Hand-over note, crop-spraying contractor

They run their own spraying crews, fit out their own machines and pay for every repair. They want a folding four-arm spraying drone frame with its 50 litre tank: 1,000 a year. It's a middle-priced product. A cheap one that comes back is no use to them.

**Flight.** Payload 50 kg, take-off mass 89 kg. Each rotor lifts up to 370 N. Their motor pods clamp on a 50 mm round tube, with the rotor's axis at the tube's end. Propellers are 54 inch (1,372 mm), turn at 1,500 to 2,400 rpm, and must pass each other by 200 mm. Each motor takes 45 A at 67 V in hover and 100 A for seconds.

**Their other equipment.** A 12 kg battery plugs in downward. It has a 33 mm groove in each side, with the groove floors 280 mm apart, and its own latch. They also fit a forward camera, and a radar of up to 0.3 kg at front and rear. Flight electronics and wiring are ours.

**Transport.** Folded, it must fit in 1,200 x 750 x 950 mm. One person opens and folds it without tools. An arm must never let go in flight.

**Mass.** At most 20 kg with tank, electronics and wiring.

**Field.** It stands on a 15° slope with a full tank. The tank and its fittings stay 130 mm above the ground, because of stubble. It lands at three times its weight. Expect spray mist, dust, sun and rinsing, but no immersion.

**Service.** An empty tank comes out and a full one goes in without tools. A broken arm is changed at the field's edge without soldering.

The maker works in light alloys and moulded plastics. Its milling machine travels about half a metre, and this volume won't pay for unscrewing moulds.

**Design reasoning**

## What the loads ask

Hover takes 89 x 9.81 / 4 = 218 N a rotor. The structure is sized for 370 N at the tip. A landing at three times the weight puts 655 N on each of four feet.

The propellers set the arm length. With 850 mm front and 815 mm rear reach from the pivots, and open arms level at 50° to the centre line, the closest rotors are 1,656 mm apart. That leaves 284 mm between discs.

## Where four long arms go

| Choice | Result |
|---|---|
| Arms fold straight down | The pivots are 559 mm up, so an 850 mm arm hits the ground |
| Upright pivots, arms level | Front and rear tubes want the same place beside the frame. One must lie outside the other, on a longer seat with its own casting |
| Pivots leaning 20°, rear ones turned over | Front tips stow low and rear tips high. The tubes pass with 131 mm between them |

The third wins. Turning the front hinge over gives the rear one, so two handed seats, one root and one lever serve all four corners.

## A frame round the tank

Under a central plate, the tank would have to leave downward between the legs. Two side beams with a cross member at each end let it drop in from above.

The beams are 60 x 30 x 2.5 mm box. Near the rear tank seat, full lift gives 370 N x 0.855 m = 316 N m, with no relief counted from the tank's weight. The section there, less its 6 mm holes, has 5,620 mm³, so the stress is 56 MPa.

The arm's lift also tips each corner inward: 370 N x 0.726 m = 269 N m at the corner pins. Over the 58 mm between the cross member's flanges that is 4.6 kN. Two 8 mm spring pins in each 2 mm flange share it, at 145 MPa. The screws only clamp.

Each hinge seat sits on two 8 mm dowels, 52 mm apart. The lift twists it by 370 x 0.553 = 205 N m, which puts 4.1 kN on the worse dowel and 206 MPa on the beam's wall. The beam's holes are 8.1 mm, so any seat fits any beam. The small play is taken up by turning the seat the way the arm lifts before its bolts are tightened.

Those M6 bolts would bend the seat's base if the beam gave way under them. Each passes a 28 mm crush sleeve that ends flush with the beam. The 652 mm beam is too long for the mill, so the sleeves' spot faces are cut on the router.

## Holding an arm open

Lift presses the front arms onto their stops, but it tries to fold the rear ones: 370 x 0.815 x sin 20° = 103 N m.

| Lock | Result |
|---|---|
| Spring pin | It needs play. At 63 mm from the pivot, 0.1 mm becomes 1.3 mm at the tip |
| Threaded collar | No play, but slow, and grit gets into the thread |
| Over-centre lever with a screwed stud | No play, quick, adjustable for wear |

The stud pushes the root onto its stop and locks 8° past dead centre. Set two flats tight (0.25 mm), it should push with about 1.9 kN, an estimate still to be tested. At 63 mm from the pivot that is 120 N m, more than the 103. A spring catch keeps the lever shut whatever the preload.

The pivot is a 10 mm shoulder bolt. The rest of the lift's moment, 315 x cos 20° = 296 N m, goes into two cheeks 65 mm apart. That is 4.6 kN each, or 85 MPa on 10 x 5.35 mm of casting, before the latch's share.

The arm tube is carbon, 50 mm outside and 46 inside. At the root's mouth it carries 370 x 0.758 = 280 N m, or 81 MPa. Stowed, it snaps into a rubber-lined clip on the beam.

## Tank and legs

The tank rests on four padded seats. Four leaf springs snap into grooves in its sides, centre it and hold it with about 120 N, an estimate to be tested. A person can still pull it out.

The legs are 30 x 1.5 mm tube, bent to 66 mm radius because it cracks at 45. At the knee a landing gives 655 N x 0.096 m = 63 N m, or 69 MPa. The feet stand 520 mm apart across the frame.

## Pieces and how they are made

| Pieces | Material | Process and what it asks |
|---|---|---|
| Beams, cross members, crossbars | 6061-T6 | Stock sections, sawn, drilled in jigs |
| Corners | 6061-T6 | Slices of extruded channel |
| Seats, roots, levers | A380 | Die cast with draft; fits, holes and threads are machined |
| Skids | 6063-T6 | Bent soft, then aged |
| Latch studs, root pins | 42CrMo4 | Turned, zinc flake |
| Tank springs, catches | 301 spring steel | Laser cut, bent |
| Decks, tray, radar plates | 5052-H32 | Laser cut |
| Clips, tank seats, leg sockets, clamps | PA6-GF30 | Injection moulded, cored to even walls |
| Covers, shells | PC-ABS | Injection moulded, 2 mm wall |
| Feet, liners, bungs | EPDM | Compression moulded |
| Tank | HDPE | Rotational moulding, 4 mm wall; one hollow piece from a cheap tool |
| Cap, filler neck | PP, HDPE | Moulded, threads cut on the lathe |

Arm tubes, bushes, pivot bolts, grommets, valve, connectors and electronic units are bought.

## Current, signals and vibration

The battery slides down two rails onto a blade connector. Two AWG4 leads a pole feed a potted power board under the tail cover. From there each motor has AWG8 leads: 45 A / 8.4 mm² = 5.4 A/mm². The front looms run inside the beams. Each lead crosses its hinge in a braided loop.

The nose covers the electronics. Their tray and units weigh 0.27 kg and stand on four 0.6 N/mm gel mounts, which gives √(2,400 / 0.27) / 2π = 15 Hz. The rotors start at 25 Hz.

## Building it and changing an arm

Seats, corners and sleeves go on the beams first, and the cross members are then pinned in a jig. Tank fittings, clips and landing gear follow, then the arms and latches. The lower shells, electronics and looms go in before the covers close, and the tank drops in last.

To change an arm, the rubber bung at the tip is drawn out on the lead's slack and the motor is unplugged. Its tie is cut and its slit opened to free the socket. With the stud and pivot bolt out, the arm slides off its lead.

## Check against the brief

| Target | Verdict |
|---|---|
| 370 N a rotor | Not shown: the stresses above are static. Fatigue, the glued joint, the seat bolts and the latch's share in the cheeks are to be worked out, then tested |
| 200 mm between discs | Met, 284 mm |
| 50 litres | To be tested by filling to the mark |
| 1,200 x 750 x 950 mm folded | Met by the bare frame: 1,042 over the tubes, 638 over the lever tips, 832 to the cap. With pods and propellers it's open until the contractor gives their folded sizes |
| 20 kg | 16.5 kg by estimate; to be weighed |
| 15° slope | Met: 24° sideways with the centre of mass as high as the beams. Nose-down at 15° it may also lie 110 mm forward, further than the tank's own middle |
| 130 mm over stubble | Met, 164 mm under the tank's valve |
| Landing at three times weight | To be tested by dropping; the leg's knee sees 69 MPa on four feet, 138 if only two take it |
| Motor current | To be tested for heating |
| Battery, camera, radars | The rails fit the grooves: 32 mm in 33, and 284 mm apart over 280. The pack's latch and plug, the camera and the radars are to be tried |
| Folding and tank exchange without tools | Met, provided that the contractor's spray hoses and pump leads part by hand. One person's effort at levers and clips is to be measured; a full tank takes two |
| Arm secure in flight | Preload and catch to be tested |
| Arm change without soldering | Met |
| Mist, dust, sun and rinsing | To be tested; UV-stable grades of the plastics must be specified first |
| Cost | Not costed |

Weak spots still open:
- The rear arms rely on a correctly set stud to stay free of play. Set loose, it lets the tip move, but the arm stays locked: past dead centre, lift presses the lever further shut. The crews need a check for play before flight.
- The tube is bonded into its root, so a broken tube costs both. The contractor must say whether that suits.
- The hinges are open and drain, but grit can enter. If the bushes wear fast in a dust test, they need seals.
- The covers are meant for splashes, not a pressure jet. How the crews rinse has to be asked.

design.py (build123d, millimetres) builds the pieces and their assembly, and ends with product, the parts list, where each made piece names the folder of its shop programs. Its other words: bodies: what moves as one, the first standing still; joins: how the copies of a body hold; joints: a tree, each at 0 in the pose drawn; stops: copies that meet at the end of a range; loops: pins that close a linkage; order: each copy with the way it comes from, and how far; show: about six seconds of the product at work; bends: pressed aside as the other moves; carries: the load of its use; yearly: how many are made in a year; spec: the ratings, loads, sizes and flows of such a product; tools: tool points with their payload; harnesses: wires and cables with their ends, holds and runs, cut to length; tolerances: datums, sizes and fits that matter, by piece. Part 1 of 4:

FILE: design.py
"""Folding four-arm spraying drone frame with its tank, arms stowed. The nose points to -y, the aircraft's left is +x."""
import math
from functools import cache

from build123d import *


DRAFT = 1
CAST_DRAFT = 1.5
YOKE_DRAFT = 0.6
SIDES = (1, -1)  # left, right
CORNERS = [(1, -1), (1, 1), (-1, 1), (-1, -1)]  # signs of x and y: front left, rear left, rear right, front right

# Frame
FRAME_Z = 568
BEAM_W, BEAM_H, BEAM_WALL, BEAM_END = 30, 60, 2.5, 326
BEAM_OUT = 196
BEAM_IN, BEAM_X = BEAM_OUT - BEAM_W, BEAM_OUT - BEAM_W / 2
BEAM_TOP, BEAM_LOW = FRAME_Z + BEAM_H / 2, FRAME_Z - BEAM_H / 2

# Tank: outlines in plan (x, y), from the side (y, z) and from the front (x, z)
TANK_WALL, TANK_R, TANK_BLEND, LEDGE_R = 4, 9, 3, 4
TANK_TOP, TANK_REST = 767, 624
BELLY_PLAN = [(108, -263), (145, -183), (145, 40), (125, 76)]
BELLY_SIDE = [(-263, 660), (-263, 425), (-232, 290), (-197, 246), (-5, 201), (34, 218), (76, 340), (76, 660)]
BELLY_CHINE = [(145, -183, 285), (145, 15, 238), (115, -5, 201)]
WAIST_PLAN = [(145, -20), (145, 100), (128, 120)]
WAIST_SIDE = [(-20, 660), (-20, 470), (50, 470), (120, 535), (120, 660)]
SHOULDER_PLAN = [(125, -228), (214, -167), (214, 58), (135, 128)]
SHOULDER_SIDE = [(-228, 607), (-228, 746), (-102, TANK_TOP), (104, TANK_TOP), (128, 742), (128, 607)]
SHOULDER_FRONT = [(203, 607), (214, 644), (214, 738), (172, TANK_TOP)]
SHOULDER_FACETS = [[(214, -125, 738), (172, -102, TANK_TOP), (214, -167, 712)], [(214, 58, 738), (135, 128, 742), (128, 104, TANK_TOP)]]
BROW_PLAN = [(104, -270), (126, -238), (131, -220), (131, -150)]
BROW_SIDE = [(-150, 628), (-256, 628), (-270, 648), (-270, 690), (-246, 732), (-222, 742), (-150, 742)]
BROW_FACETS = [[(104, -270, 690), (106, -246, 732), (126, -238, 706)], [(131, -220, 698), (131, -150, 698), (114, -220, 742)]]
VALLEY = [(28, 738), (73, 780)]
NOTCHES = [[(-104, 596), (-121, TANK_REST), (-300, TANK_REST), (-300, 596)], [(3, 596), (21, TANK_REST), (200, TANK_REST), (200, 596)]]
PANEL, PANEL_X = [(-106, 296, 12), (2, 296, 12), (30, 380, 30), (30, 505, 12), (-106, 505, 12)], 150
STEP, STEP_X = [(-190, 262), (7, 262, 24), (38, 347, 60), (64, 460), (-190, 460)], 141
GROOVE = [(150, 541.5), (147, 541.5), (140, 551.5, 3), (147, 588), (150, 588)]  # for the tank springs
SCOOP_PLAN, SCOOP_Z = [(30, -247, 12), (66, -268), (66, -290)], (340, 452)
FLUTE_PLAN = [(50, -259, 6), (62, -268), (62, -290)]
REBATE_PLAN = [(84, -290), (84, -268), (100, -254, 8), (135, -254), (135, -290)]
LEVEL_Y, LEVEL_Z = -60, (657, 691, 726)  # ticks for 40, 45 and 50 litres on the left shoulder
NECK_AT, NECK_TILT, STUB_D, NECK_D = (118, -40, TANK_TOP), 7, 113, 112
NECK_STEP, NECK_H, NECK_HOLE, NECK_FLOOR, MOUTH_D, FILLER_D, NECK_PITCH, NECK_DRAFT = 30, 46, 92, 3, 104, 86, 3, 0.7
OUTLET_AT, OUTLET_HOLE = (0, 14.5, 209.5), 22  # in the lowest face
OUTLET_TILT = math.degrees(math.atan2(BELLY_SIDE[5][1] - BELLY_SIDE[4][1], BELLY_SIDE[5][0] - BELLY_SIDE[4][0]))
PUMP_BOSSES = [(x, up) for x in (-60, 60) for up in (25, 65)]  # for the pumps' bracket, on the slope behind the outlet

# Covers
COVER_WALL, SEAM_Z, COVER_X = 2, 588, 207
COVER_BACK, COVER_SILL = BEAM_END + 1.5, 604
NOSE_RIM = [(90, -467), (160, -429), (178, -371), (COVER_X, -347)]
NOSE_PLAN = [*NOSE_RIM, (COVER_X, -231), (163, -220), (134, -235), (112, -273)]
NOSE_DECK = [(-480, 601), (-340, 611), (-210, 612)]
NOSE_STEP_PLAN = [(140, -490), (128, -338), (166, -302), (168, -200)]
NOSE_STEP = [(-495, 614), (-340, 629), (-195, 631)]
DOME_PLAN = [(90, -480), (118, -262)]
DOME_ROWS = [(-485, 615, 2), (-440, 638, 6), (-395, 654, 9), (-350, 665, 9), (-305, 670, 7), (-260, 668, 5)]  # y, height of the ridges, sag between them
POST_AT, POST_D, POST_TOP, POST_TAPER = (162, -330), 37, 667, 3
BRACKET_T = 5  # under the antennas
NOSE_SCREWS = [(193, -338), (-193, -338), (127, -436), (-127, -436), (0, -457)]
NOSE_STAYS = [(s * 107, -330, BEAM_TOP + BRACKET_T) for s in SIDES]
CHIN_Z, CHIN_KNEE = 521, 565
CHIN_FACETS = [[(0, -466.5, CHIN_KNEE), (90, -466.5, CHIN_KNEE), (84, -443, CHIN_Z)], [(90, -466.5, CHIN_KNEE), (160, -428.5, CHIN_KNEE), (84, -443, CHIN_Z)],
               [(178, -371, 586), (160, -429, 586), (156, -384, CHIN_Z)]]
CAMERA_BAY, CAMERA_Y, CAMERA_Z = [(54, 510), (51, 557), (38, 571)], -454, 554
CAMERA_TILT = 25
TAIL_RIM = [(100, 440), (160, 404), (COVER_X, 350)]
TAIL_PLAN = [*TAIL_RIM, (COVER_X, 339.5), (193, 325.5), (193, 270.5), (111, 270.5), (109, 273), (105, 273), (103, 270.5), (87, 270.5), (84, 273)]
TAIL_DECK = [(215, 612), (125, 621)]
HUMP_PLAN = [(104, 452), (140, 292), (131, 240)]
HUMP = [(455, 620), (360, 652), (250, 654)]
TAIL_SCREWS = [(192, 338), (-192, 338), (95, 429), (-95, 429), (118, 352), (-118, 352)]
TAIL_STAYS = [(s * 100, 302, BEAM_TOP) for s in SIDES]
TAIL_FACETS = [[(0, 439.5, CHIN_KNEE), (100, 439.5, CHIN_KNEE), (96, 426, CHIN_Z)], [(100, 439.5, CHIN_KNEE), (160, 403.5, CHIN_KNEE), (96, 426, CHIN_Z)]]
DOCK_W, DOCK_END, DOCK_Z = 84, 304, 622  # recess for the battery's plug
WELL_D, WELL_FLOOR, STAY_H = 6.4, 2, 20
SHELL_DRAINS = [(-110, 338), (110, 338)]
LIP_H, SILL_W, SILL_X, SILL_T = 2.5, 6, 195, 8  # the seam's lip, and the foam on which a cover's sill closes
BULKHEAD = [(110, -273.6), (192.6, -273.6), (192.6, -329), (206, -329), (206, -330.2), (191.4, -330.2), (191.4, -274.8), (110, -274.8)]  # it closes the nose's wings
CAMERA_HOLES = [(0, 11), (-11, 3)]

# Cap, about the neck's axis
CAP_Z, CAP_H, CAP_WALL, CAP_R, CAP_LOBES, LOBE_H = 34, 16.5, 2.5, 68.5, 10, 12
COLLAR_Z, COLLAR_H, COLLAR_D, COLLAR_LUG, COLLAR_SLIT, COLLAR_EAR = 25.5, 15, 118, 64, 5, 7
CAP_THREAD = (2.5, 10.5)  # M112 x 3
NECK_THREAD = tuple(z + CAP_Z - 0.3 for z in CAP_THREAD)
SCREEN_LIP, SEAL_T, VENT_D = 1, 3, 8
GASKET_T, GASKET_GAP = 1.5, 1.2  # under the valve
BOSS_D, BOSS_H, BOSS_FLANGE, BOSS_SEAT, BOSS_TAPPED, VALVE_THREAD, VALVE_PITCH, VALVE_Z = 23, 15, 32, 1, 11.5, 16.66, 1.337, 26  # G3/8 outlet

# Cross members and corners
CROSS_W, CROSS_WALL, CROSS_END = 56, 2, BEAM_IN - 0.5
CORNER_L, CORNER_H, CORNER_REACH, CORNER_BASE, CORNER_WALL, CORNER_MITRE = 72, 55.9, 62, 12, 5, 18
CORNER_SCREWS = [(112, 283), (112, 311), (130, 300)]
CORNER_PINS, SEAT_DOWELS, DOWEL_D, DOWEL_L, DOWEL_OUT = [(147, 283), (147, 309)], (-26, 26), 8, 12, 5  # they take the arms' moments in shear; the screws only clamp
DOWEL_HOLE = DOWEL_D + 0.1  # H7 in the beam: the two m6 dowels, pressed into their seat, slip in together and bear on round walls
SEAT_Y, LEAD_HOLE, CRUSH_D, SLEEVE_D = 286, 25, 10, 8
CRUSH_BORE, CRUSH_L = 7, 28  # a crush sleeve stands on a spot face in the beam's outer wall, and ends flush with its inner face
RIVET_NUTS = {4: (6, 0.5, 8.5, 4.5), 5: (7, 0.6, 9.8, 5.5)}  # reduced head, as set: hole, head's height, length, length of thread
CLINCH_NUTS = {3: (4.2, 6.3, 1.5), 4: (5.4, 7.9, 2)}  # hole, body, height
SEAT_BOLTS = [(dy, dz) for dy in (-26, 26) for dz in (-14, 14)]
GROMMET_X, GROMMET_HOLE, GROMMET_BORES, GROMMET_TAIL = (102, 134), 20, (13, 7.5), 12
DECK_SCREWS = [(x, y) for x in (-70, 70) for y in (290, 314)]
DOCK_SCREWS = [(-54, 298), (54, 298)]

# Fittings on the beams
CLIP_Y, CLIP_W, CLIP_BASE, CLIP_T, CLIP_LEDGE = 143, 20, 40, 4, 6
CLIP_POCKETS = [(7.2, 22.5, 4), (-14.5, -8, 24)]  # from, to, floor
CLIP_CORES = [(-14.5, -6.8, 21), (-22.5, -17, 22), (-38, -25, 37), (-53, -40.5, 30), (-65, -55.5, 30), (-77, -67.5, 28), (-88, -79.5, 25.5)]  # from, to, depth
CLIP_SOLE = -96
CLIP_CELLS = [(28, 37, -93.4, -80), (39.5, 47.5, -93.4, -84.6), (50, 58, -93.4, -86.8), (60.5, 69.4, -93.4, -89),
              (24.5, 37.5, -23.2, -17), (40, 49, -21.6, -17), (51.5, 60, -21, -17), (62.5, 74.5, -24.4, -18.6)]  # in the jaws' sides: from and to in x, and in y
JAW_R, LINER_R, LINER_W, LINER_END, MOUTH_ANGLE, JAW_FLARE, LINER_FLARE = 28.4, 25, 14, 21, -12, 8, 16
SNAP_X, SNAP_GAP = 14, 46.6  # the beads in the liner's mouth; the slanting tube is 52 across there
PAD_Y, PAD_D, PAD_H, SADDLE_L, SADDLE_EAR = (-141, 41), 20, 8, 38, 25
SADDLE_IN, SADDLE_NOSE, STRIP_W, STRIP_L = 155, 150.5, 14, 32  # a second pad bears next to the belly's wall
SPRING_T, SPRING_W, SPRING_R, SPRING_HOLE = 0.8, 20, 3.2, 7.2
SPRING_PATH = [(BEAM_OUT - 1, BEAM_TOP + SPRING_T / 2), (153.5, BEAM_TOP + SPRING_T / 2), (140.32, 551.1), (149, 543)]
SADDLE_H = TANK_REST - PAD_H - SPRING_T - BEAM_TOP
BACKSTOP_Y, BACKSTOP_W, BACKSTOP_REACH, BACKSTOP_DROP, BACKSTOP_T, BACKSTOP_EAR, BACKSTOP_STEPS = 125, 44, 52, 48, 4, 13, (6, 12)
BUFFER_L, BUFFER_T = 190, 4
GUIDE_Y, GUIDE_EAR, GUIDE_W, GUIDE_H, GUIDE_LEAD, GUIDE_T = 186, 20, 32, 24, 12, 3
P_CLIP_Y, P_CLIP_D, P_CLIP_T, P_CLIP_REACH = -208, 13, 1.2, 14
DUCT_Y, DUCT_HOLE, DUCT_BORE = (-162, 223), 32, 27  # between these a front arm's loom lies inside the beam
DRAIN_Y = 24

# Folds. A hinge's own frame has X along the open arm, Y toward the stowed arm and Z along the pivot.
PIVOT = (229, -284, 558.5)
SPREAD, LEAN, FOLD = 50, 20, 126  # the open arms stand level, in an X
THRUST = 370  # N on an arm's tip at full throttle; hover at 89 kg takes 218
TUBE_D, TUBE_WALL, TUBE_Y, TUBE_START, FRONT_REACH, REAR_REACH = 50, 2, -12, 30, 850, 815
SEAT_END, SEAT_LIP, SEAT_GAP, SEAT_OUT, SEAT_STOP, SEAT_BACK = 48, 12, 28.9, 35.3, -41, -47
SEAT_FLANGE, SEAT_BASE, SEAT_L, SEAT_H, SPOT_Z = 6.5, 8, 72, 64, 35.05
STRAP_W, STRAP_H = 22, 1
CHEEK_Z, CHEEK_MILL, CHEEK_CUTS = 29.7, 16, [(-9.5, -10.5), (24, -25.5)]  # the cheeks' milled inner faces, and the x and y that each pass reaches
BUSH_Z, ROOT_PAD_Z, ROOT_PAD_AT, FACE_D, FACE_STOCK = CHEEK_Z - 1.05, CHEEK_Z - 0.1, (38.5, -16), 20, 0.5  # the root's milled faces between them
STOP_X, STOP_Z, STOP_W, STOP_RISE = 40, 18, 7, 1.4  # the open arm bears on two lands beside the cheeks
ROOT_HALF, ROOT_EAR, ROOT_NOSE, ROOT_BLOCK, ROOT_FLANGE, ROOT_END, ROOT_D = 27.5, 7, 15, 24, 50, 92, 56
ROOT_POCKETS, ROOT_SLOTS = (27, 34.6, 42.2), [(6, 7), (-3, 2)]  # behind an ear only narrow slots along its pull (y, depth)
LUG_HALF, LUG_SLOT, LUG_FLOOR = 12, 8, -47
ROOT_BORE, LOCK_X = TUBE_D + 0.3, 82  # the glue line, and the screw that locks the tube
THROAT_D, THROAT_R = 39.9, 3  # the lead's way into the tube
PIVOT_D, PIVOT_L, BUSH_D, WASHER_T = 10, 70, 12, 1.6  # ISO 7379 shoulder screw

# Latches: seat, lever, stud and root are a four-bar. The stud pushes the arm onto its stop, passes its dead centre, and locks with the lever on the root's lug.
# Setting: with its pins greased, the stud is screwed out until the locked lever has no play, as drawn, and then by two flats more (0.25 mm, 1.9 kN).
# Wear is taken up a flat at a time. A spring catch keeps the lever past its centre whatever the preload.
LEVER_AT, LUG_AT, LEVER_L, OVER_CENTRE = (49, -54), (68, -55), 88, 8
STOP_GIVE = 0.25  # degrees; at dead centre the whole loop springs by 0.24 mm, which is counted at the arm's stop
LEVER_HALF, TIP_HALF, LEVER_IN, LEVER_OUT, EAR_OUT = 18, 8.5, -10.5, -13.5, 25
EYE_R, EYE_W = 7.2, 9  # round the axle; the eyes of the lever widen inward
WAIST_X = (42, 66)  # the lever narrows between these
AXLE_D, PIN_D, PIN_PLAY, PIN_FLAT = 6, 10, 0.03, 3.5
STUD_AF, STUD_D, STUD_PITCH, STUD_THREAD = 8, 6, 0.75, 30
CATCH_AT, CATCH_HOLE, CATCH_BITE, CATCH_SCREWS = (32, -4), 6.5, 2.2, (15.5, 22)  # on the lever's far side
CATCH_T, CATCH_W, CATCH_R, CATCH_TAB, CATCH_TAIL, CATCH_WING = 0.4, 12, 2, 5, 25, 16
CATCH_WING_X, CATCH_RAMP = (34.5, 40.5), (4.2, 3)

# Landing gear
LEG_D, LEG_WALL, SPLAY = 30, 1.5, 14
BEND_R = 66  # the tube cracks at R45
LEG_TOP, KNEE_Z, BAR_Z = (172, -291, BEAM_LOW), 151, 239
FOOT_X, FOOT_Y, FOOT_D, FOOT_L, FOOT_BORE = 260, 265, 58, 36, 29
HEEL_Y, TOE_Y, ARCH = 335, 208, (250, -120, 113)
SOCKET_H, SOCKET_STOP, SOCKET_FLANGE, SOCKET_BOLT, SOCKET_PINCH, SOCKET_SEAT, PINCH_SEAT = 64, 6, 4, (0, -44), (22, -56.5), 17, 6.5
SOCKET_SCREWS, LEG_SCREWS = [(9, 42), (-42, -9)], [(SOCKET_BOLT, SOCKET_SEAT), (SOCKET_PINCH, PINCH_SEAT)]
TEE_L, TEE_D, BRANCH_L, BRANCH_D, BAR_D, BAR_WALL, BAR_GAP = 58, 36, 58, 26, 20, 1.5, 19
TEE_EARS, TEE_PIN, EAR_HALF, PIN_HALF, TEE_WEEP = [(22, 24), (22, -23)], 50, 6.3, 14.8, 3
RADAR_X, RADAR_W, RADAR_TILT, RADAR_FACE, RADAR_PINCH, PLATE_T = 36, 12, 10, (28.5, -2), -24, 2
PLATE_SCREWS = (5.5, 46)

# Electrics
DECK_T, DAMPER_H = 2, 15
DAMPERS = [(x, y) for x in (-100, 100) for y in (345, 405)]
BELLY_BOSSES = [(x, y) for x in (-78, 78) for y in (350, 400)]
BOARD_L, BOARD_W, BOARD_T, BOARD_Y, BOARD_Z = 140, 80, 2, 376, 544
BOARD_HOLES = [(x, y) for x in (-65, 65) for y in (-35, 35)]
HOUSING_SCREWS = [(x, y) for x in (-77, 77) for y in (-35, 35)]
HOUSING_H, HOUSING_WALL, HOUSING_EAR, POTTING_H, PEG_D = 12, 2, 3, 9, 3
BATTERY_TERMINALS = [("VBAT", 25.5, 28), ("VBAT", 8.5, 28), ("GND", -8.5, 28), ("GND", -25.5, 28)]  # J1 to J4
ARM_TERMINALS = [(net, sx * 54, 6 + 15 * sy + dy) for sx, sy in CORNERS for net, dy in (("VBAT", 7.5), ("GND", -7.5))]  # J5 to J12
TERMINAL_PINS, TERMINAL_HOLE = [(2.54 * (k % 4 - 1.5), 2.54 * (k // 4 - 1.5)) for k in range(16)], 1.5
TRAY_Z = BEAM_LOW + DAMPER_H + DECK_T
UNITS = {"Flight controller": (0, -394, 72, 46, 20), "Power module": (70, -392, 36, 50, 16), "CAN hub": (-70, -392, 40, 50, 14), "Radio receiver": (0, -352, 50, 30, 13)}  # x, y, length, width, height
PORTS = {"power": ("Flight controller", 24, -10, 5), "bus": ("Flight controller", -24, -10, 4), "radio": ("Flight controller", 8, 10, 4),
         "left outputs": ("Flight controller", 26, 10, 2), "right outputs": ("Flight controller", -26, 10, 10), "supply": ("Power module", 0, -12, 5),
         "hub": ("CAN hub", 8, -12, 4), "spur": ("CAN hub", 8, 16, 4), "front radar": ("CAN hub", -10, -15, 4), "rear radar": ("CAN hub", -10, -3, 4),
         "link": ("Radio receiver", -14, 4, 4), "camera": ("Radio receiver", 16, 4, 6)}  # latching sockets in the units' lids: x, y, pins
TRUNK_PORTS, TRUNK_PORT_Z = {"Power module": (1, "XT30"), "CAN hub": (-1, "JST GH 2")}, 8  # sockets in their outer sides
PLUG_ROOMS = {"XT30": (12, 10.4, 5.4), "JST GH 2": (6, 4.1, 4.4)}
DIPOLE_AT, DIPOLE_L, DIPOLE_W, DIPOLE_T, RADIO_SMA_Z = (166, -358), 44, 8, 2, 7
MOTOR_PINS = [(-6.5, 0, 7), (6.5, 0, 7), (0, 3.5, 1.5), (0, -3.5, 1.5)]
VOLTS, ARM_AMPS, AVIONICS_AMPS, PUMP_AMPS = 67, 45, 0.25, 3
GNSS_W, GNSS_PORT_X, SMA_X, SMA_Z, ANTENNA_D, DOCK_BACK = 42, -18, 36, 11, 28, 20
DOCK_INSERT, DOCK_PORT_X, DOCK_LEAD_Z = [(-33, -19, 2), (33, -19, 2), (33, -1, 2), (-33, -1, 2)], -37, 10
PLUG_DEPTH, BUNG_L, TONGUE_L, TAB_L = 55, 14, 50, 25


def circle_meets(a, ra, b, rb):
    """The point ra from a and rb from b, right of the way from a to b."""
    d = math.dist(a, b)
    turn = math.atan2(b[1] - a[1], b[0] - a[0]) - math.acos((ra * ra + d * d - rb * rb) / (2 * ra * d))
    return a[0] + ra * math.cos(turn), a[1] + ra * math.sin(turn)


def heading(a, b):
    return math.degrees(math.atan2(b[1] - a[1], b[0] - a[0]))


def at(place, *point):
    return (place * Pos(*point)).position


def way(place, *direction):
    return at(place, *direction) - place.position


def frame(origin, z, x=None):
    return Plane(origin, x_dir=x, z_dir=z).location


def slope(degrees):
    return math.tan(math.radians(degrees))


DOWN = Rot(180, 0, 0)
AFT = Pos(0, 0, 2 * FRAME_Z) * DOWN  # a rear fold is the front one, turned over about the frame's cross axis
HINGE = Pos(PIVOT) * Rot(0, 0, SPREAD - 90) * Rot(-LEAN, 0, 0)
OTHER_SIDE = lambda v: Vector(-v.X, v.Y, v.Z)
RIGHT_HINGE = frame(OTHER_SIDE(HINGE.position), -OTHER_SIDE(way(HINGE, 0, 0, 1)), OTHER_SIDE(way(HINGE, 1, 0, 0)))
HINGES = [HINGE, AFT * HINGE, AFT * RIGHT_HINGE, RIGHT_HINGE]
ARMS = [h * Rot(0, 0, FOLD) for h in HINGES]
REACHES = [FRONT_REACH if sy < 0 else REAR_REACH for sx, sy in CORNERS]
LEVER_LOCKED = heading(LEVER_AT, LUG_AT) + OVER_CENTRE
LOCKED = Pos(LEVER_AT) * Rot(0, 0, LEVER_LOCKED)
KNEE_LOCKED = tuple(at(LOCKED, LEVER_L, 0))[:2]
STUD_L = math.dist(KNEE_LOCKED, LUG_AT)
LUG_STOWED = tuple(at(Rot(0, 0, FOLD), *LUG_AT))[:2]
KNEE_STOWED = circle_meets(LEVER_AT, LEVER_L, LUG_STOWED, STUD_L)
LEVER_ANGLE, STUD_ANGLE = heading(LEVER_AT, KNEE_STOWED), heading(LUG_STOWED, KNEE_STOWED)
KNEE_TURN = heading(LUG_AT, KNEE_LOCKED) - LEVER_LOCKED - STUD_ANGLE + LEVER_ANGLE
WAIST_ANGLE = heading((WAIST_X[0], TIP_HALF), (WAIST_X[1], LEVER_HALF))
LEVER_FLANK = Pos(WAIST_X[0], CATCH_AT[1], LEVER_HALF) * Rot(0, WAIST_ANGLE, 0)
STOWED = Axis(at(ARMS[0], 0, TUBE_Y), way(ARMS[0], 1, 0, 0)).intersect(Plane.XZ.offset(CLIP_Y))
JAW = Pos(STOWED.X - BEAM_OUT, STOWED.Z - FRAME_Z) * Rot(0, 0, MOUTH_ANGLE)
LEG_TILT = Location((0, 0, 0), (1, 1, 0), -SPLAY)
LEG = Pos(LEG_TOP) * LEG_TILT
LEG_UP = way(LEG, 0, 0, 1)
KNEE, TEE_AT = (Vector(LEG_TOP) + LEG_UP * ((z - BEAM_LOW) / LEG_UP.Z) for z in (KNEE_Z, BAR_Z))
BRANCH = Rot(0, 0, math.degrees(math.asin(-LEG_UP.X)))
SOCKETS = [Pos(sx * LEG_TOP[0], -sy * LEG_TOP[1], BEAM_LOW) * Rot(0, 0, 90 * k) * LEG_TILT for k, (sx, sy) in enumerate(CORNERS)]
CAMERA = Pos(0, CAMERA_Y, CAMERA_Z) * Rot(CAMERA_TILT - 90, 0, 0)
SOCKET_Y = -LEG_TOP[1] - SOCKET_SCREWS[0][1]
GUIDE_RAMP = Plane((BEAM_H / 2, 0, GUIDE_H), z_dir=(0.4, 0, 1))
SADDLE_RAMP = Plane((SADDLE_IN - BEAM_X - 1, 0, SADDLE_H), z_dir=(-1, 0, 0.6))
RADAR_PLATE = Pos(RADAR_FACE) * Rot(0, 0, RADAR_TILT) * Rot(0, 90, 0)


def outline(points, plane=Plane.XY, inset=0):
    """A polygon as a sketch; a third number at a corner is its radius."""
    flat = [p[:2] for p in points]
    if sum(a[0] * b[1] - a[1] * b[0] for a, b in zip(flat, flat[1:] + flat[:1])) < 0:
        flat.reverse()
    with BuildSketch(plane) as shape:
        Polygon(*flat, align=None)
        for x, y, r in (p for p in points if len(p) == 3):
            fillet(shape.vertices().sort_by_distance((x, y, 0))[0], r)
        if inset:
            offset(amount=-inset, kind=Kind.INTERSECTION)
    return shape.sketch


def both(half):
    """A symmetric outline from its half."""
    return [*half, *((-p[0], *p[1:]) for p in reversed(half))]


def span(x0, x1, y0, y1, r=0):
    return [(x, y, r) if r else (x, y) for x, y in ((x0, y0), (x1, y0), (x1, y1), (x0, y1))]


def rod(a, b, d, draft=0):
    """A round from a to b, d across at a; it narrows by the draft."""
    way = Vector(b) - Vector(a)
    plane = Plane(Vector(a), z_dir=way)
    if draft:
        return Solid.make_cone(d / 2, d / 2 - way.length * math.tan(math.radians(draft)), way.length, plane)
    return Solid.make_cylinder(d / 2, way.length, plane)


def prism(sketch, amount, draft=0, both_ways=False):
    with BuildPart() as block:
        extrude(sketch, amount, taper=draft, both=both_ways)
    return block.part


def crowned(sketch, half, draft):
    """Drafted both ways from a parting in the XY plane."""
    with BuildPart() as block:
        extrude(sketch, half, taper=draft)
        mirror(about=Plane.XY)
    return block.part


def across(points, plane=Plane.YZ, inset=0):
    """A side or front outline drawn right through the product."""
    return prism(outline(points, plane.offset(-600), inset), 1200)


def arched(points, inset=0):
    """All that lies under an arc of the side view."""
    a, b, c = ((y, z - inset) for y, z in points)
    with BuildPart() as block:
        with BuildSketch(Plane.YZ.offset(-300)):
            with BuildLine():
                ThreePointArc(a, b, c)
                Polyline(c, (c[0], 560), (a[0], 560), a)
            make_face()
        extrude(amount=600, dir=(1, 0, 0))
    return block.part


def facets(triples, inside, inset=0):
    """Planes through three points each, on both sides, that face away from a point inside."""
    for triple in triples:
        for s in SIDES:
            a, b, c = (Vector(s * x, y, z) for x, y, z in triple)
            normal = (b - a).cross(c - a).normalized()
            normal *= math.copysign(1, normal.dot(a - Vector(inside)))
            if s > 0 or abs(normal.X) > 1e-6:
                yield Plane(a - normal * inset, z_dir=normal)


def common(first, *others, cuts=()):
    with BuildPart() as block:
        add(first)
        for other in others:
            add(other, mode=Mode.INTERSECT)
        for plane in cuts:
            split(bisect_by=plane, keep=Keep.BOTTOM)
    return block.part


def rounded(block, r):
    with BuildPart() as soft:
        add(block.solid().offset_3d(None, r, kind=Kind.ARC))
    return soft.part


def creases(shape, least, low=0, high=1000, hollow=None):
    """The edges between two heights where faces meet at more than an angle; all, or the hollow or the raised ones."""
    faces, found = {}, []
    for face in shape.faces():
        for edge in face.edges():
            faces.setdefault(edge, []).append(face)
    for edge, pair in faces.items():
        if len(pair) == 2 and low < (edge @ 0.5).Z < high:
            a, b = (face.normal_at(edge @ 0.5) for face in pair)
            if a.get_angle(b) > least and (hollow is None or hollow == shape.solid().is_inside(edge @ 0.5 + (a - b).normalized() * 0.3)):
                found.append(edge)
    return found


def drilled(blank, holes):
    """A blank with its holes: (mouth, direction, diameter, depth), and "tap" (with its pitch, if fine), "ream", "bore", "spot" (flat floor) or "point" (it ends in the drill's cone)."""
    with BuildPart() as part:
        add(blank)
        for mouth, along, d, depth, *how in holes:
            floor = Vector(mouth) + Vector(along) * depth
            add(rod(mouth, floor, d), mode=Mode.SUBTRACT)
            if how == ["point"]:
                add(Solid.make_cone(d / 2, 0, 0.3 * d, Plane(floor, z_dir=along)), mode=Mode.SUBTRACT)
    return part.part


def turned(profile):
    """A round piece about Z from its half section (r, z)."""
    with BuildPart() as part:
        revolve(outline(profile, Plane.XZ), Axis.Z)
    return part.part


def ring(outside, bore, height):
    with BuildPart() as part:
        with BuildSketch():
            Circle(outside / 2)
            Circle(bore / 2, mode=Mode.SUBTRACT)
        extrude(amount=height)
    return part.part


# Tank

NECK = Pos(NECK_AT) * Rot(0, NECK_TILT, 0)
OUTLET = Pos(OUTLET_AT) * Rot(180 + OUTLET_TILT, 0, 0)
PUMP_FACE = Pos(0, *BELLY_SIDE[5]) * Rot(heading(*BELLY_SIDE[5:7]), 180, 0)


def belly_recesses(wall):
    """In the belly's front: the scoop; and the flute above it, with a rebate at each corner."""
    def recess(plan, start, y, z, lean):
        block = common(prism(outline(plan, Plane.XY.offset(start), wall), 300), cuts=[Plane((0, y, z), z_dir=(0, lean, 1)).offset(-wall)])
        return rounded(block, 2 * wall) if wall else block

    flute, rebate = (recess(plan, start, FLUTE_PLAN[0][1], BEAM_TOP, 1) for plan, start in ((both(FLUTE_PLAN), SCOOP_Z[1] - 10), (REBATE_PLAN, SCOOP_Z[0])))
    return [recess(both(SCOOP_PLAN), SCOOP_Z[0], SCOOP_PLAN[0][1], SCOOP_Z[1], 0.5), [flute, rebate, rebate.mirror(Plane.YZ)]]


@cache
def tank_body(wall=0):
    """The tank's outside or, with a wall, the room in it."""
    r = TANK_R
    view = lambda plan, side, *more, cuts=(): rounded(common(prism(outline(both(plan), inset=r), 900), across(side, inset=r), *more, cuts=cuts), r - wall)
    valley = across(both([(*VALLEY[0], 20), VALLEY[1]]), Plane.XZ, -wall)
    with BuildPart() as shoulders:
        add(view(SHOULDER_PLAN, SHOULDER_SIDE, across(both(SHOULDER_FRONT), Plane.XZ, r), cuts=facets(SHOULDER_FACETS, (0, 0, 650), r)))
        for notch in NOTCHES:
            add(across([notch[0], (*notch[1], 6), *notch[2:]], inset=-wall), mode=Mode.SUBTRACT)
        fillet(creases(shoulders.part, 20), 5.5 - wall)
        add(valley, mode=Mode.SUBTRACT)
        fillet(creases(shoulders.part, 5, 700), 6 - wall)
        wide, top = STUB_D / 2 - wall, NECK_STEP - wall
        neck = [(0, -30), (wide + (NECK_STEP + 30) * slope(NECK_DRAFT), -30), (wide, top, 2), (0, top)]
        add(NECK * turned(neck))
        fillet(creases(shoulders.part, 30, 755, TANK_TOP + 3), 6 + wall)
    with BuildPart() as tank:
        add(view(BELLY_PLAN, BELLY_SIDE, cuts=facets([BELLY_CHINE], (0, 0, 400), r)))
        for recesses in belly_recesses(wall):
            add(recesses, mode=Mode.SUBTRACT)
            if not wall:
                fillet(creases(tank.part, 3), 5)
        add(view(WAIST_PLAN, WAIST_SIDE))
        fillet(creases(tank.part, 8, 460, 520, hollow=True), 5 + wall)
        field = prism(outline(STEP, Plane.YZ.offset(STEP_X - wall), 0.35 * wall), 6, 60)
        step = prism(outline(span(-170, 90, 180, 440), Plane.YZ.offset(STEP_X - wall)), 8) - field
        groove = across(GROOVE, Plane.XZ, -wall)
        add([side for cut in (step, groove) for side in (cut, cut.mirror(Plane.YZ))], mode=Mode.SUBTRACT)
        fillet([e for e in creases(tank.part, 8, 190, 440, hollow=False) if math.isclose(abs((e @ 0.5).X), STEP_X - wall, abs_tol=0.01)], 7 - wall)
        panel = prism(outline(PANEL, Plane.YZ.offset(PANEL_X - 7 - wall), wall / 2 - 2), 7, 35)
        add([panel, panel.mirror(Plane.YZ)])
        fillet([e for e in creases(tank.part, 50, 285, 515) if BELLY_PLAN[1][1] < (e @ 0.5).Y < BELLY_PLAN[2][1]], TANK_BLEND)
        add(shoulders.part)
        fillet(creases(tank.part, 8, 603, TANK_REST + wall + 0.5, hollow=True), LEDGE_R + wall)
        add(view(BROW_PLAN, BROW_SIDE, cuts=facets(BROW_FACETS, (0, 0, 650), r)) - valley)
    return tank.part


def make_tank():
    with BuildPart() as tank:
        add(tank_body())
        add(tank_body(TANK_WALL), mode=Mode.SUBTRACT)
        add(level_ticks(), mode=Mode.SUBTRACT)
    return drilled(tank.part, tank_openings())


def level_ticks():
    face = Plane.YZ.offset(SHOULDER_PLAN[1][0] - 0.3)
    return [prism(outline(span(LEVEL_Y - 10, LEVEL_Y + 10, z - 0.6, z + 0.6), face), 1, -65) for z in LEVEL_Z]


def tank_openings():
    return [(at(place, 0, 0, z + 1), way(place, 0, 0, -1), d, deep) for place, z, d, deep in ((NECK, NECK_STEP, NECK_HOLE, 26), (OUTLET, 0, OUTLET_HOLE, 9))]


def make_filler_neck(stock=0):
    """Spin-welded onto the tank, it gives the cap a closed thread and a true rim; the screen hangs on its floor."""
    r, spigot, floor, top = NECK_D / 2, NECK_HOLE / 2 - 0.1, NECK_STEP + NECK_FLOOR, NECK_THREAD[1]
    return turned([(FILLER_D / 2, NECK_STEP - TANK_WALL), (spigot - 0.1, NECK_STEP - TANK_WALL), (spigot, NECK_STEP), (r + 0.4, NECK_STEP), (r + 0.35, floor), (r + 1.6 * stock, floor + 0.35),
                   (r + stock, top), (r - 1.8, top), (r - 1.9, NECK_H), (MOUTH_D / 2, NECK_H), (MOUTH_D / 2 - 0.2, floor), (FILLER_D / 2 + 0.1, floor)])


def cap_hollows():
    pocket = prism(outline(span(NECK_D / 2 + 2.8, CAP_R - 3, -8, 8, 1)), LOBE_H - CAP_WALL, 2)
    bores = [(NECK_D + 0.7, CAP_THREAD[0]), (NECK_D - NECK_PITCH, CAP_H - CAP_WALL)]
    return [*(rod((0, 0, 0), (0, 0, deep), d, 0.6) for d, deep in bores), rod((0, 0, 0), (0, 0, CAP_H), VENT_D), *(Rot(0, 0, 360 * k / CAP_LOBES) * pocket for k in range(CAP_LOBES))]


def cap_blank():
    r = NECK_D / 2
    with BuildPart() as cap:
        add(turned([(0, 0), (r + 3.3, 0), (r + 3, CAP_H, 1), (0, CAP_H)]))
        with PolarLocations(0, CAP_LOBES):
            add(prism(outline([(r, -13), (CAP_R - 0.5, -10, 3), (CAP_R - 0.5, 10, 3), (r, 13)]), LOBE_H, 2))
        add(turned([(47, CAP_H), (47.5, CAP_H + 1.2), (49.5, CAP_H + 1.2), (50, CAP_H)]))
        wing = Solid.make_loft([outline(p, Plane.XY.offset(z)).wire() for p, z in ((span(30, 58, -1.8, 1.8), CAP_H), (span(43, 57, -1.3, 1.3), CAP_H + 7.5))])
        with PolarLocations(0, 4):
            add(wing)
        add(cap_hollows(), mode=Mode.SUBTRACT)
    return cap.part


def make_cap():
    return drilled(cap_blank(), [((0, 0, 0), (0, 0, 1), NECK_D, CAP_THREAD[1])])


def collar_openings():
    return [prism(outline(span(-14, 14, -2, 2, 1.8), Plane.YZ), 70, both_ways=True), rod((-70, -COLLAR_LUG, 0), (70, -COLLAR_LUG, 0), 3.4)]


def make_collar():
    """A clamp band over the neck's weld, with slots for a lanyard. It takes none of the cap's load."""
    r, out, h = STUB_D / 2, COLLAR_D / 2, COLLAR_H / 2
    bore = [(r + (NECK_STEP - COLLAR_Z - z) * slope(NECK_DRAFT), z) for z in (h, -h)]
    with BuildPart() as collar:
        add(turned([(out - 0.15, -h), (out, 0), (out - 0.15, h), *bore]))
        extrude(outline([(-r - 1, -4.9), (-COLLAR_LUG - 4.6, -4.6, 4.4), (-COLLAR_LUG - 4.6, 4.6, 4.4), (-r - 1, 4.9)], Plane.YZ), COLLAR_EAR, both=True)
        add(crowned(outline(span(-COLLAR_SLIT / 2, COLLAR_SLIT / 2, -75, -50)), COLLAR_H, -DRAFT), mode=Mode.SUBTRACT)
        add(collar_openings(), mode=Mode.SUBTRACT)
    return collar.part


def make_cap_seal():
    """Closed-cell EPDM, pushed in behind the cap's thread; the neck's rim squeezes it by a third."""
    return ring(NECK_D - 2, FILLER_D + 7.5, SEAL_T)


def boss_blank():
    r = (VALVE_THREAD - VALVE_PITCH) / 2
    return turned([(5.9, -TANK_WALL), (OUTLET_HOLE / 2 - 0.2, -TANK_WALL), (OUTLET_HOLE / 2 - 0.1, 0), (BOSS_FLANGE / 2, 0), (BOSS_FLANGE / 2 - 0.1, 3),
                   (BOSS_D / 2 + 0.3, 3), (BOSS_D / 2, BOSS_H), (r + 0.15, BOSS_H), (r, BOSS_SEAT), (6, BOSS_SEAT)])


def make_outlet_boss():
    """Spin-welded to the tank; the G3/8 valve clamps the strainer on the seat in it."""
    return drilled(boss_blank(), [((0, 0, BOSS_H), (0, 0, -1), VALVE_THREAD, BOSS_TAPPED)])


# Covers


def skirt(plan, wall, up):
    """The drafted wall of a cover, from the seam up or down; the room in it reaches past the seam."""
    points = both(plan) if up > 0 else [(x, -y) for x, y in both(plan)]
    plane = Plane((0, 0, SEAM_Z - up * bool(wall)), x_dir=(1, 0, 0), z_dir=(0, 0, up))
    top = outline(points, plane, wall).face().outer_wire()
    with BuildPart() as block:
        extrude(Face(top), 90, dir=(0, 0, up))
        draft(block.faces().filter_by(Axis.Z, reverse=True), plane, CAST_DRAFT)
    return block.part


def leaning(plan, wall, lean):
    plane = Plane.XY.offset(COVER_SILL - 8)
    with BuildPart() as block:
        extrude(outline(both(plan), plane, wall / math.cos(math.radians(lean))), 80)
        draft(block.faces().filter_by(Axis.Z, reverse=True), plane.offset(14), lean)
    return block.part


@cache
def nose_body(wall=0):
    with BuildPart() as dome:
        for y, z, sag in DOME_ROWS:
            with BuildSketch(Plane.XZ.offset(-y)):
                with BuildLine():
                    edge = z + 0.7 * sag - wall
                    ThreePointArc((130, edge), (0, z - sag - wall), (-130, edge))
                    Polyline((-130, edge), (-130, 570), (130, 570), (130, edge))
                make_face()
        loft()
    with BuildPart() as nose:
        add(arched(NOSE_DECK, wall))
        add(common(arched(NOSE_STEP, wall), leaning(NOSE_STEP_PLAN, wall, 15)))
        add(common(dome.part, leaning(DOME_PLAN, wall, 8)))
        add(skirt(NOSE_PLAN, wall, 1), mode=Mode.INTERSECT)
        for s in SIDES:
            x, y = s * POST_AT[0], POST_AT[1]
            add(rod((x, y, POST_TOP - wall), (x, y, COVER_SILL), POST_D - 2 * wall, -POST_TAPER))
    return nose.part


@cache
def tail_body(wall=0):
    with BuildPart() as tail:
        add(across(both([(215, 560), *TAIL_DECK]), Plane.XZ, wall))
        add(common(arched(HUMP, wall), leaning(HUMP_PLAN, wall, 26)))
        add(skirt(TAIL_PLAN, wall, 1), mode=Mode.INTERSECT)
        extrude(outline(span(-DOCK_W / 2, DOCK_W / 2, 240, DOCK_END, 4), Plane.XY.offset(DOCK_Z - wall), -wall), 50, taper=-3, mode=Mode.SUBTRACT)
    return tail.part


def frame_notch(end):
    """What the beams and the cross member take from an upper cover."""
    return across([(end * (COVER_BACK + 0.8), SEAM_Z - 14), (end * (COVER_BACK - 0.8), COVER_SILL), (end * 150, COVER_SILL), (end * 150, SEAM_Z - 14)])


def wells(screws, stays):
    """Place and height of the face under each screw well of an upper cover."""
    return [(x, y, SEAM_Z) for x, y in screws] + [(x, y, z + STAY_H) for x, y, z in stays]


def seam_lip(end, play=0):
    """The inner half of a shell's wall stands up in a rebate of its cover."""
    plan, seam = both(NOSE_PLAN if end < 0 else TAIL_PLAN), Plane.XY.offset(SEAM_Z)
    with BuildPart() as lip:
        extrude(outline(plan, seam, COVER_WALL / 2 - play), LIP_H + 2 * play)
        extrude(outline(plan, seam, COVER_WALL + 5 * play), 2 * LIP_H, mode=Mode.SUBTRACT)
        split(bisect_by=Plane((0, end * (COVER_BACK + 4 - play), 0), z_dir=(0, end, 0)))
    return lip.part


def cover_room(body, end, seats):
    with BuildPart() as room:
        add(body(COVER_WALL))
        add([rod((x, y, z), (x, y, 680), WELL_D + 2.8, -0.6) for x, y, z in seats], mode=Mode.SUBTRACT)
        if end < 0:
            rib = prism(outline(BULKHEAD, Plane.XY.offset(SEAM_Z)), 90, -0.5)
            add([rib, rib.mirror(Plane.YZ)], mode=Mode.SUBTRACT)
        add(seam_lip(end, 0.1))
    return room.part


def well_bores(seats):
    r, high = WELL_D / 2, 100
    return [Pos(seat) * turned([(0, 0), (1.7, 0), (1.7, WELL_FLOOR), (r, WELL_FLOOR), (r + high * slope(0.6), high), (0, high)]) for seat in seats]


def upper_cover(body, end, seats):
    with BuildPart() as cover:
        add(body())
        add(cover_room(body, end, seats), mode=Mode.SUBTRACT)
        add(frame_notch(end), mode=Mode.SUBTRACT)
        add(well_bores(seats), mode=Mode.SUBTRACT)
    return cover.part


def make_nose_cover():
    return upper_cover(nose_body, -1, wells(NOSE_SCREWS, NOSE_STAYS))


def dock_window():
    return prism(outline(span(-34, 34, 278, 298, 2), Plane.XY.offset(DOCK_Z - COVER_WALL)), COVER_WALL)


def make_tail_cover():
    with BuildPart() as cover:
        add(upper_cover(tail_body, 1, wells(TAIL_SCREWS, TAIL_STAYS)))
        add(dock_window(), mode=Mode.SUBTRACT)
    return cover.part


def pan(end, wall):
    """Floor and back of a lower shell."""
    return [Plane((0, 0, CHIN_Z + wall), z_dir=(0, 0, -1)), Plane((0, end * (COVER_BACK + wall), SEAM_Z), z_dir=(0, -end, -slope(DRAFT)))]


@cache
def chin_body(wall=0):
    with BuildPart() as chin:
        add(common(skirt([*NOSE_RIM[:2], (200, -300)], wall, -1), cuts=facets(CHIN_FACETS, (0, -350, 560), wall)))
        add(skirt([(120, -419), NOSE_RIM[3], (COVER_X, -338.5), (168.5, -300)], wall, -1))
        bay = Plane(CAMERA).offset(wall)
        add(common(across(both(CAMERA_BAY), Plane.XZ, -wall), cuts=[bay]), mode=Mode.SUBTRACT)
    return common(chin.part, cuts=pan(-1, wall))


@cache
def keel_body(wall=0):
    return common(skirt(TAIL_PLAN, wall, -1), cuts=[*facets(TAIL_FACETS, (0, 350, 560), wall), *pan(1, wall)])


def deck_notch(end):
    """What the deck and the leads take from the back of a lower shell; the rim that is left presses on the web's gasket."""
    front = both([(103, BEAM_LOW - DECK_T - 0.2), (103.3, BEAM_LOW + 8), (186, BEAM_LOW + 8), (187, 600)])
    return across([(end * 300, BEAM_LOW - 3), (end * (COVER_BACK + 3.2), BEAM_LOW - 3), (end * (COVER_BACK + 3.8), 600), (end * 300, 600)]) & across(front, Plane.XZ)

def shell_room(body, end, screws):
    under_deck = BEAM_LOW - DECK_T
    with BuildPart() as room:
        add(body(COVER_WALL))
        add(deck_notch(end))
        add([rod((x, y, SEAM_Z), (x, y, 510), 7, -0.6) for x, y in screws], mode=Mode.SUBTRACT)
        add([rod((x, end * y, under_deck), (x, end * y, 510), 6, -DRAFT) for x, y in BELLY_BOSSES], mode=Mode.SUBTRACT)
        add([rod((x, y, SEAM_Z), (x, y, SEAM_Z - (9 if x else 16)), 2.4, 0.6) for x, y in screws])
        add([rod((x, end * y, under_deck), (x, end * y, under_deck - 11), 2.4, 0.6) for x, y in BELLY_BOSSES])
        add([rod((x, end * y, under_deck), (x, end * y, CHIN_Z), 5, 2) for x, y in SHELL_DRAINS])
    return room.part


def boss_bores(screws):
    """The tall bosses are cored from below; the short one over the camera isn't."""
    return [rod((x, y, SEAM_Z - 11), (x, y, 510), 3.6, -0.6) for x, y in screws if x]


def lower_shell(body, end, screws):
    with BuildPart() as shell:
        add(body())
        add(shell_room(body, end, screws), mode=Mode.SUBTRACT)
        add(boss_bores(screws), mode=Mode.SUBTRACT)
        add(seam_lip(end))
    return shell.part


def camera_holes():
    return [(at(CAMERA, x, 0, -1), way(CAMERA, 0, 0, 1), d, 10) for x, d in CAMERA_HOLES]


def make_nose_shell():
    return drilled(lower_shell(chin_body, -1, NOSE_SCREWS), camera_holes())


def make_tail_shell():
    return lower_shell(keel_body, 1, TAIL_SCREWS)


def web_gasket_outline():
    return both([(BEAM_OUT, 0), (BEAM_OUT, BEAM_H), (BEAM_IN - 6, BEAM_H), (BEAM_IN - 6, 9, 4)])


def make_web_gasket():
    """Self-adhesive closed-cell EPDM between frame and shell; it closes the beams' ends too."""
    return plate(web_gasket_outline(), SEAL_T, [])


def dock_gasket_outlines():
    return span(-44, 44, -22, 8, 3), DOCK_INSERT


def make_dock_gasket():
    """Closed-cell EPDM round the connector's insert; the tail cover squeezes it by a third."""
    outside, window = dock_gasket_outlines()
    return plate(outside, SEAL_T, [], [window])


# Frame


def beam_holes():
    w, h, thin, small = BEAM_W / 2, BEAM_H / 2, BEAM_WALL + 3, RIVET_NUTS[4][0]
    holes = [((w, DRAIN_Y, 0), (-1, 0, 0), 3.5, thin)]
    for s in SIDES:
        holes += [((w, s * SEAT_Y, 0), (-1, 0, 0), LEAD_HOLE, BEAM_W + 9), ((0, s * SOCKET_Y, h), (0, 0, -1), SLEEVE_D + 0.3, BEAM_H + 4)]
        holes += [((w, s * SEAT_Y + dy, 0), (-1, 0, 0), DOWEL_HOLE, thin + 2, "ream") for dy in SEAT_DOWELS]
        holes += [((w, s * SEAT_Y + dy, dz), (-1, 0, 0), 6.6, thin) for dy, dz in SEAT_BOLTS]
        holes += [((w, s * CLIP_Y, 0), (-1, 0, 0), RIVET_NUTS[5][0], thin)]
        holes += [((0, y + e * SADDLE_EAR, s * h), (0, 0, -s), small, thin) for y in PAD_Y for e in SIDES]
        holes += [((-w, y, z), (1, 0, 0), small, thin) for y, z in ((GUIDE_Y, s * GUIDE_EAR), (BACKSTOP_Y + s * BACKSTOP_EAR, 0), (P_CLIP_Y, s * P_CLIP_REACH))]
    return holes + [((-w, y, 0), (1, 0, 0), DUCT_HOLE, thin + 10) for y in DUCT_Y]


def crush_holes():
    """Through the inner wall and into the outer one, to a depth that is held from the face on which the corner lies."""
    return [((-BEAM_W / 2, s * SEAT_Y + dy, dz), (1, 0, 0), CRUSH_D + 0.2, CRUSH_L, "spot") for s in SIDES for dy, dz in SEAT_BOLTS]


def make_side_beam():
    with BuildPart() as beam:
        with BuildSketch(Plane.XZ):
            RectangleRounded(BEAM_W, BEAM_H, 1)
            Rectangle(BEAM_W - 2 * BEAM_WALL, BEAM_H - 2 * BEAM_WALL, mode=Mode.SUBTRACT)
        extrude(amount=BEAM_END, both=True)
    return drilled(beam.part, beam_holes() + crush_holes())


def channel(reach, height, web, wall):
    h = height / 2
    return [(0, -h), (0, h), (-reach, h), (-reach, h - wall), (-web, h - wall, 1), (-web, wall - h, 1), (-reach, wall - h), (-reach, -h)]


def cross_holes():
    h, thin = BEAM_H / 2, CROSS_WALL + 3
    holes = [((s * x, y - BEAM_END, h), (0, 0, -1), d, BEAM_H + 4) for d, places in ((5.5, CORNER_SCREWS), (DOWEL_D, CORNER_PINS)) for s in SIDES for x, y in places]
    holes += [((x, 0, 0), (0, -1, 0), GROMMET_HOLE, 10) for x in (0, *(s * x for s in SIDES for x in GROMMET_X))]
    holes += [((x, y - BEAM_END, -h), (0, 0, 1), CLINCH_NUTS[4][0], thin) for x, y in DECK_SCREWS]
    return holes + [((x, y - BEAM_END, h), (0, 0, -1), CLINCH_NUTS[d][0], thin) for d, places in ((4, DOCK_SCREWS), (3, TAIL_STAYS)) for x, y, *z in places]


def make_cross_member():
    return drilled(prism(outline(channel(CROSS_W, BEAM_H, CROSS_WALL, CROSS_WALL), Plane.YZ), CROSS_END, both_ways=True), cross_holes())


def corner_holes():
    holes = [((0, 0, 0), (-1, 0, 0), LEAD_HOLE, CORNER_BASE + 9), *(((0, dy, dz), (-1, 0, 0), 6.6, CORNER_BASE + 3) for dy, dz in SEAT_BOLTS)]
    holes += [((x - BEAM_IN, y - SEAT_Y, CORNER_H / 2), (0, 0, -1), DOWEL_D, CORNER_H + 4) for x, y in CORNER_PINS]
    return holes + [((x - BEAM_IN, y - SEAT_Y, s * CORNER_H / 2), (0, 0, -s), 5, CORNER_WALL + 3, "tap") for x, y in CORNER_SCREWS for s in SIDES]


def make_corner():
    length = prism(outline(channel(CORNER_REACH, CORNER_H, CORNER_BASE, CORNER_WALL), Plane.XZ), CORNER_L / 2, both_ways=True)
    return drilled(common(length, cuts=[Plane((0, -CORNER_L / 2, 0), z_dir=(-slope(CORNER_MITRE), -1, 0))]), corner_holes())


def make_crush_sleeve():
    """It goes in through the beam's inner wall, and bears on the outer one."""
    return ring(CRUSH_D, CRUSH_BORE, CRUSH_L)


def make_leg_sleeve():
    """Pressed into the leg socket's flange, it stands right through the beam: it locates the leg, and keeps the bolt from crushing flange or beam."""
    return ring(SLEEVE_D, SLEEVE_D - 2, SOCKET_FLANGE + BEAM_H - 0.1)


def make_flange_sleeve():
    """With it the socket's screw clamps the corner metal to metal."""
    return ring(SLEEVE_D, SLEEVE_D - 2, SOCKET_FLANGE)


def make_lead_sleeve():
    """It keeps an arm's lead off the edges of corner, beam and seat; its barb catches behind the beam's inner wall."""
    r, barb, end = LEAD_HOLE / 2 + 0.3, CORNER_BASE + BEAM_WALL + 0.3, CORNER_BASE + BEAM_W + SEAT_BASE
    return turned([(r - 2, -2), (r + 3, -2), (r + 3, 0), (r, 0), (r, barb), (r + 0.7, barb), (r, barb + 3), (r, end - 1), (r - 0.8, end), (r - 2, end)])


def clip_outline():
    h = BEAM_H / 2
    with BuildSketch() as shape:
        with BuildLine():
            Polyline((76, -17), (78, -20), (72, CLIP_SOLE), (26, CLIP_SOLE), (20, -79), (6, -60), (CLIP_T, -h - 3), (1, -h - 3), (1, h - 4), (14, h - 4))
            ThreePointArc((14, h - 4), (39, -3), (76, -17))
        make_face()
    return shape.sketch


def jaw_room(reach, half):
    with BuildSketch() as mouth:
        Circle(JAW_R)
        Polygon((0, -JAW_R), (40, -JAW_R), (40, JAW_R), (0, JAW_R), align=None)
    return common(crowned(mouth.sketch, half, -JAW_FLARE), crowned(outline(span(-50, reach, -50, 50)), half, DRAFT))


def clip_hollows():
    """The pockets and the screw's well in the curved back, and the pockets that are cored from the beam's side."""
    back = [prism(outline(span(low, high, s * 1.6, s * 7), Plane.YZ.offset(floor)), 86 - floor, -0.6) for low, high, floor in CLIP_POCKETS for s in SIDES]
    jaw = JAW * rod((0, 0, -CLIP_W), (0, 0, CLIP_W), 2 * JAW_R + 6)
    foot = [prism(outline(span(low, high, -7.2, 7.2), Plane.YZ.offset(-CLIP_LEDGE)), deep + CLIP_LEDGE, DRAFT) - jaw for low, high, deep in CLIP_CORES]
    return [*back, rod((CLIP_T, 0, 0), (86, 0, 0), 10.5, -0.6)], [*foot, rod((0, 0, 0), (CLIP_T, 0, 0), 5.6, DRAFT), rod((0, 0, 0), (RIVET_NUTS[5][1], 0, 0), 8.6, 10)]


def make_arm_clip():
    half, h = CLIP_W / 2, BEAM_H / 2
    with BuildPart() as clip:
        add(crowned(clip_outline(), half, DRAFT))
        add(JAW * jaw_room(38, half), mode=Mode.SUBTRACT)
        foot = [(0, h - 2), (CLIP_T, h - 2, 2), (CLIP_T, -h - 3.2), (-CLIP_LEDGE, -h - 3), (-CLIP_LEDGE, -h - 0.2), (0, -h)]  # its ledge under the beam keeps it from turning
        add(crowned(outline(foot), CLIP_BASE / 2, 0.6))
        for pockets in clip_hollows():
            add(pockets, mode=Mode.SUBTRACT)
        for cell in CLIP_CELLS:
            pocket = prism(outline(span(*cell, 0.8), Plane.XY.offset(1.5)), half, -DRAFT)
            add([pocket, pocket.mirror(Plane.XY)], mode=Mode.SUBTRACT)
    return clip.part


def make_clip_liner():
    """80 Shore A. It grips the tube, which snaps in past a bead on each side; about 50 N at the arm's tip frees it."""
    lip = [(0, LINER_R), (SNAP_X - 7, LINER_R, 10), (SNAP_X, SNAP_GAP / 2 - 0.3, 8), (LINER_END + 2, LINER_R + 1.5)]
    with BuildPart() as liner:
        add(jaw_room(LINER_END, LINER_W / 2))
        with BuildSketch() as bed:
            Circle(LINER_R)
            split(bisect_by=Plane.YZ, keep=Keep.BOTTOM)
            add(outline([*lip, *((x, -y, *r) for x, y, *r in reversed(lip))]))
        add(crowned(bed.sketch, LINER_W / 2, -LINER_FLARE), mode=Mode.SUBTRACT)
    return liner.part


def make_tank_seat():
    w, half, inner = BEAM_W / 2, SADDLE_L / 2, SADDLE_IN - BEAM_X
    with BuildPart() as seat:
        extrude(outline(span(inner, w + 2, -half, half, 2)), SADDLE_H, taper=DRAFT)
        extrude(outline(span(-22, w + 1, -SADDLE_EAR - 6, SADDLE_EAR + 6, 2)), 4, taper=DRAFT)
        for x in (-19, -9, 9, w - 1):
            extrude(outline(span(x - 1.2, x + 1.2, -SADDLE_EAR - 4, SADDLE_EAR + 4)), 9, taper=DRAFT)
        extrude(outline(span(SADDLE_NOSE - BEAM_X, inner + 6, -7, 7, 3)), SADDLE_H, taper=DRAFT)  # it stands clear of a full tank, and ends its sway
        split(bisect_by=SADDLE_RAMP, keep=Keep.BOTTOM)
        add(saddle_hollows(), mode=Mode.SUBTRACT)
        with Locations(*((0, s * SADDLE_EAR) for s in SIDES)):
            Hole(2.25)
    return seat.part


def saddle_hollows():
    inner, nose = SADDLE_IN - BEAM_X, SADDLE_NOSE - BEAM_X
    cells = [span(x0, x1, s * 1.2, s * (SADDLE_L / 2 - 3), 1) for x0, x1 in ((inner + 3, -13), (-10.5, -1.2), (1.2, BEAM_W / 2 - 1)) for s in SIDES]
    return [common(prism(outline(cell), SADDLE_H - 3.5, DRAFT), cuts=[SADDLE_RAMP.offset(-3)]) for cell in (*cells, span(nose + 3, inner + 5, -4, 4, 1))]


def spring_path():
    return [(x - BEAM_X, z - BEAM_TOP) for x, z in SPRING_PATH]


def make_tank_spring():
    """Clamped under a seat, it snaps into the tank's groove. The four centre the tank, and hold it down with about 120 N."""
    w, half = BEAM_W / 2, SADDLE_EAR + 6
    with BuildPart() as spring:
        add(leaf(spring_path(), SPRING_R, SPRING_T, SPRING_W))
        extrude(outline(span(-w, w - 1, -half, half, 2)), SPRING_T)
        with Locations(*((0, s * SADDLE_EAR) for s in SIDES)):
            Hole(SPRING_HOLE / 2)
    return spring.part


def backstop_holes():
    return [((BACKSTOP_T, -BEAM_H / 2, s * BACKSTOP_EAR), (-1, 0, 0), 4.5, 7) for s in SIDES]


def backstop_blank():
    """A ribbed saddle on the beam. Its tongue leads the tank onto its seats, stops it aft, and bars a tank that is turned round."""
    (low, high), reach, drop, t, half, head = BACKSTOP_STEPS, BACKSTOP_REACH, BACKSTOP_DROP, BACKSTOP_T, BACKSTOP_W / 2, RIVET_NUTS[4][1]
    relief = [(x, y - BEAM_H / 2) for x, y in ((0, -5), (head, -4), (head, 4), (0, 5))]
    heel = CLIP_LEDGE + 0.5 - BEAM_W
    side = [(heel, 0), (heel, low), (-17, low), (-17, high), (reach - 10, high), (reach, 2), (reach, 8 - drop), (reach - 8, -drop), (0, -drop), *relief, (0, 0)]
    gable = [(-40, half), (18, half), (36, t / 2), (60, t / 2)]
    cells = [span(heel + 2.5, -17, -1, low - 2.5), *(span(x, x + 7, 2.5, high - 2.5) for x in (-14.5, -5, 4.5)), span(14, 40, 2.5, high - 2.5), span(t, 40, -18, 0), span(t, 40, 2.5 - drop, -20.5)]
    with BuildPart() as stop:
        add(crowned(outline(side), half, 0.5))
        add(across([*gable, *((x, -z) for x, z in reversed(gable))], Plane.XZ), mode=Mode.INTERSECT)
        for cell in cells:
            pocket = prism(outline(cell, Plane.XY.offset(t / 2)), half, -0.6)
            add([pocket, pocket.mirror(Plane.XY)], mode=Mode.SUBTRACT)
    return stop.part


def make_tank_stop():
    return drilled(backstop_blank(), backstop_holes())


def guide_face(inset=0):
    h, w = BEAM_H / 2, GUIDE_W / 2
    half = [(-h, w, 4), (h, w, 8), (h + GUIDE_LEAD, w - 7, 4)]
    return outline([*half, *((x, -y, r) for x, y, r in reversed(half))], inset=inset)


def guide_room():
    with BuildPart() as room:
        extrude(guide_face(GUIDE_T), GUIDE_H - GUIDE_T, taper=DRAFT)
        split(bisect_by=GUIDE_RAMP.offset(-GUIDE_T), keep=Keep.BOTTOM)
        extrude(outline(span(-8, 8, -10, 10, 2)), GUIDE_H, taper=DRAFT)
        add([rod((s * GUIDE_EAR, 0, 0), (s * GUIDE_EAR, 0, GUIDE_H), 14.6, -DRAFT) for s in SIDES], mode=Mode.SUBTRACT)
        add([rod((s * GUIDE_EAR, 0, 0), (s * GUIDE_EAR, 0, high), d) for s in SIDES for d, high in ((4.5, GUIDE_T), (7.6, RIVET_NUTS[4][1]))])
    return room.part


def make_battery_guide():
    """An upright rail for the groove in the battery's side. The pack hangs on its top, and the pack's latch hooks into its window."""
    with BuildPart() as guide:
        extrude(guide_face(), GUIDE_H, taper=DRAFT)
        split(bisect_by=GUIDE_RAMP, keep=Keep.BOTTOM)
        add(guide_room(), mode=Mode.SUBTRACT)
        add([rod((s * GUIDE_EAR, 0, GUIDE_T), (s * GUIDE_EAR, 0, GUIDE_H), 9, -DRAFT) for s in SIDES], mode=Mode.SUBTRACT)
    return guide.part
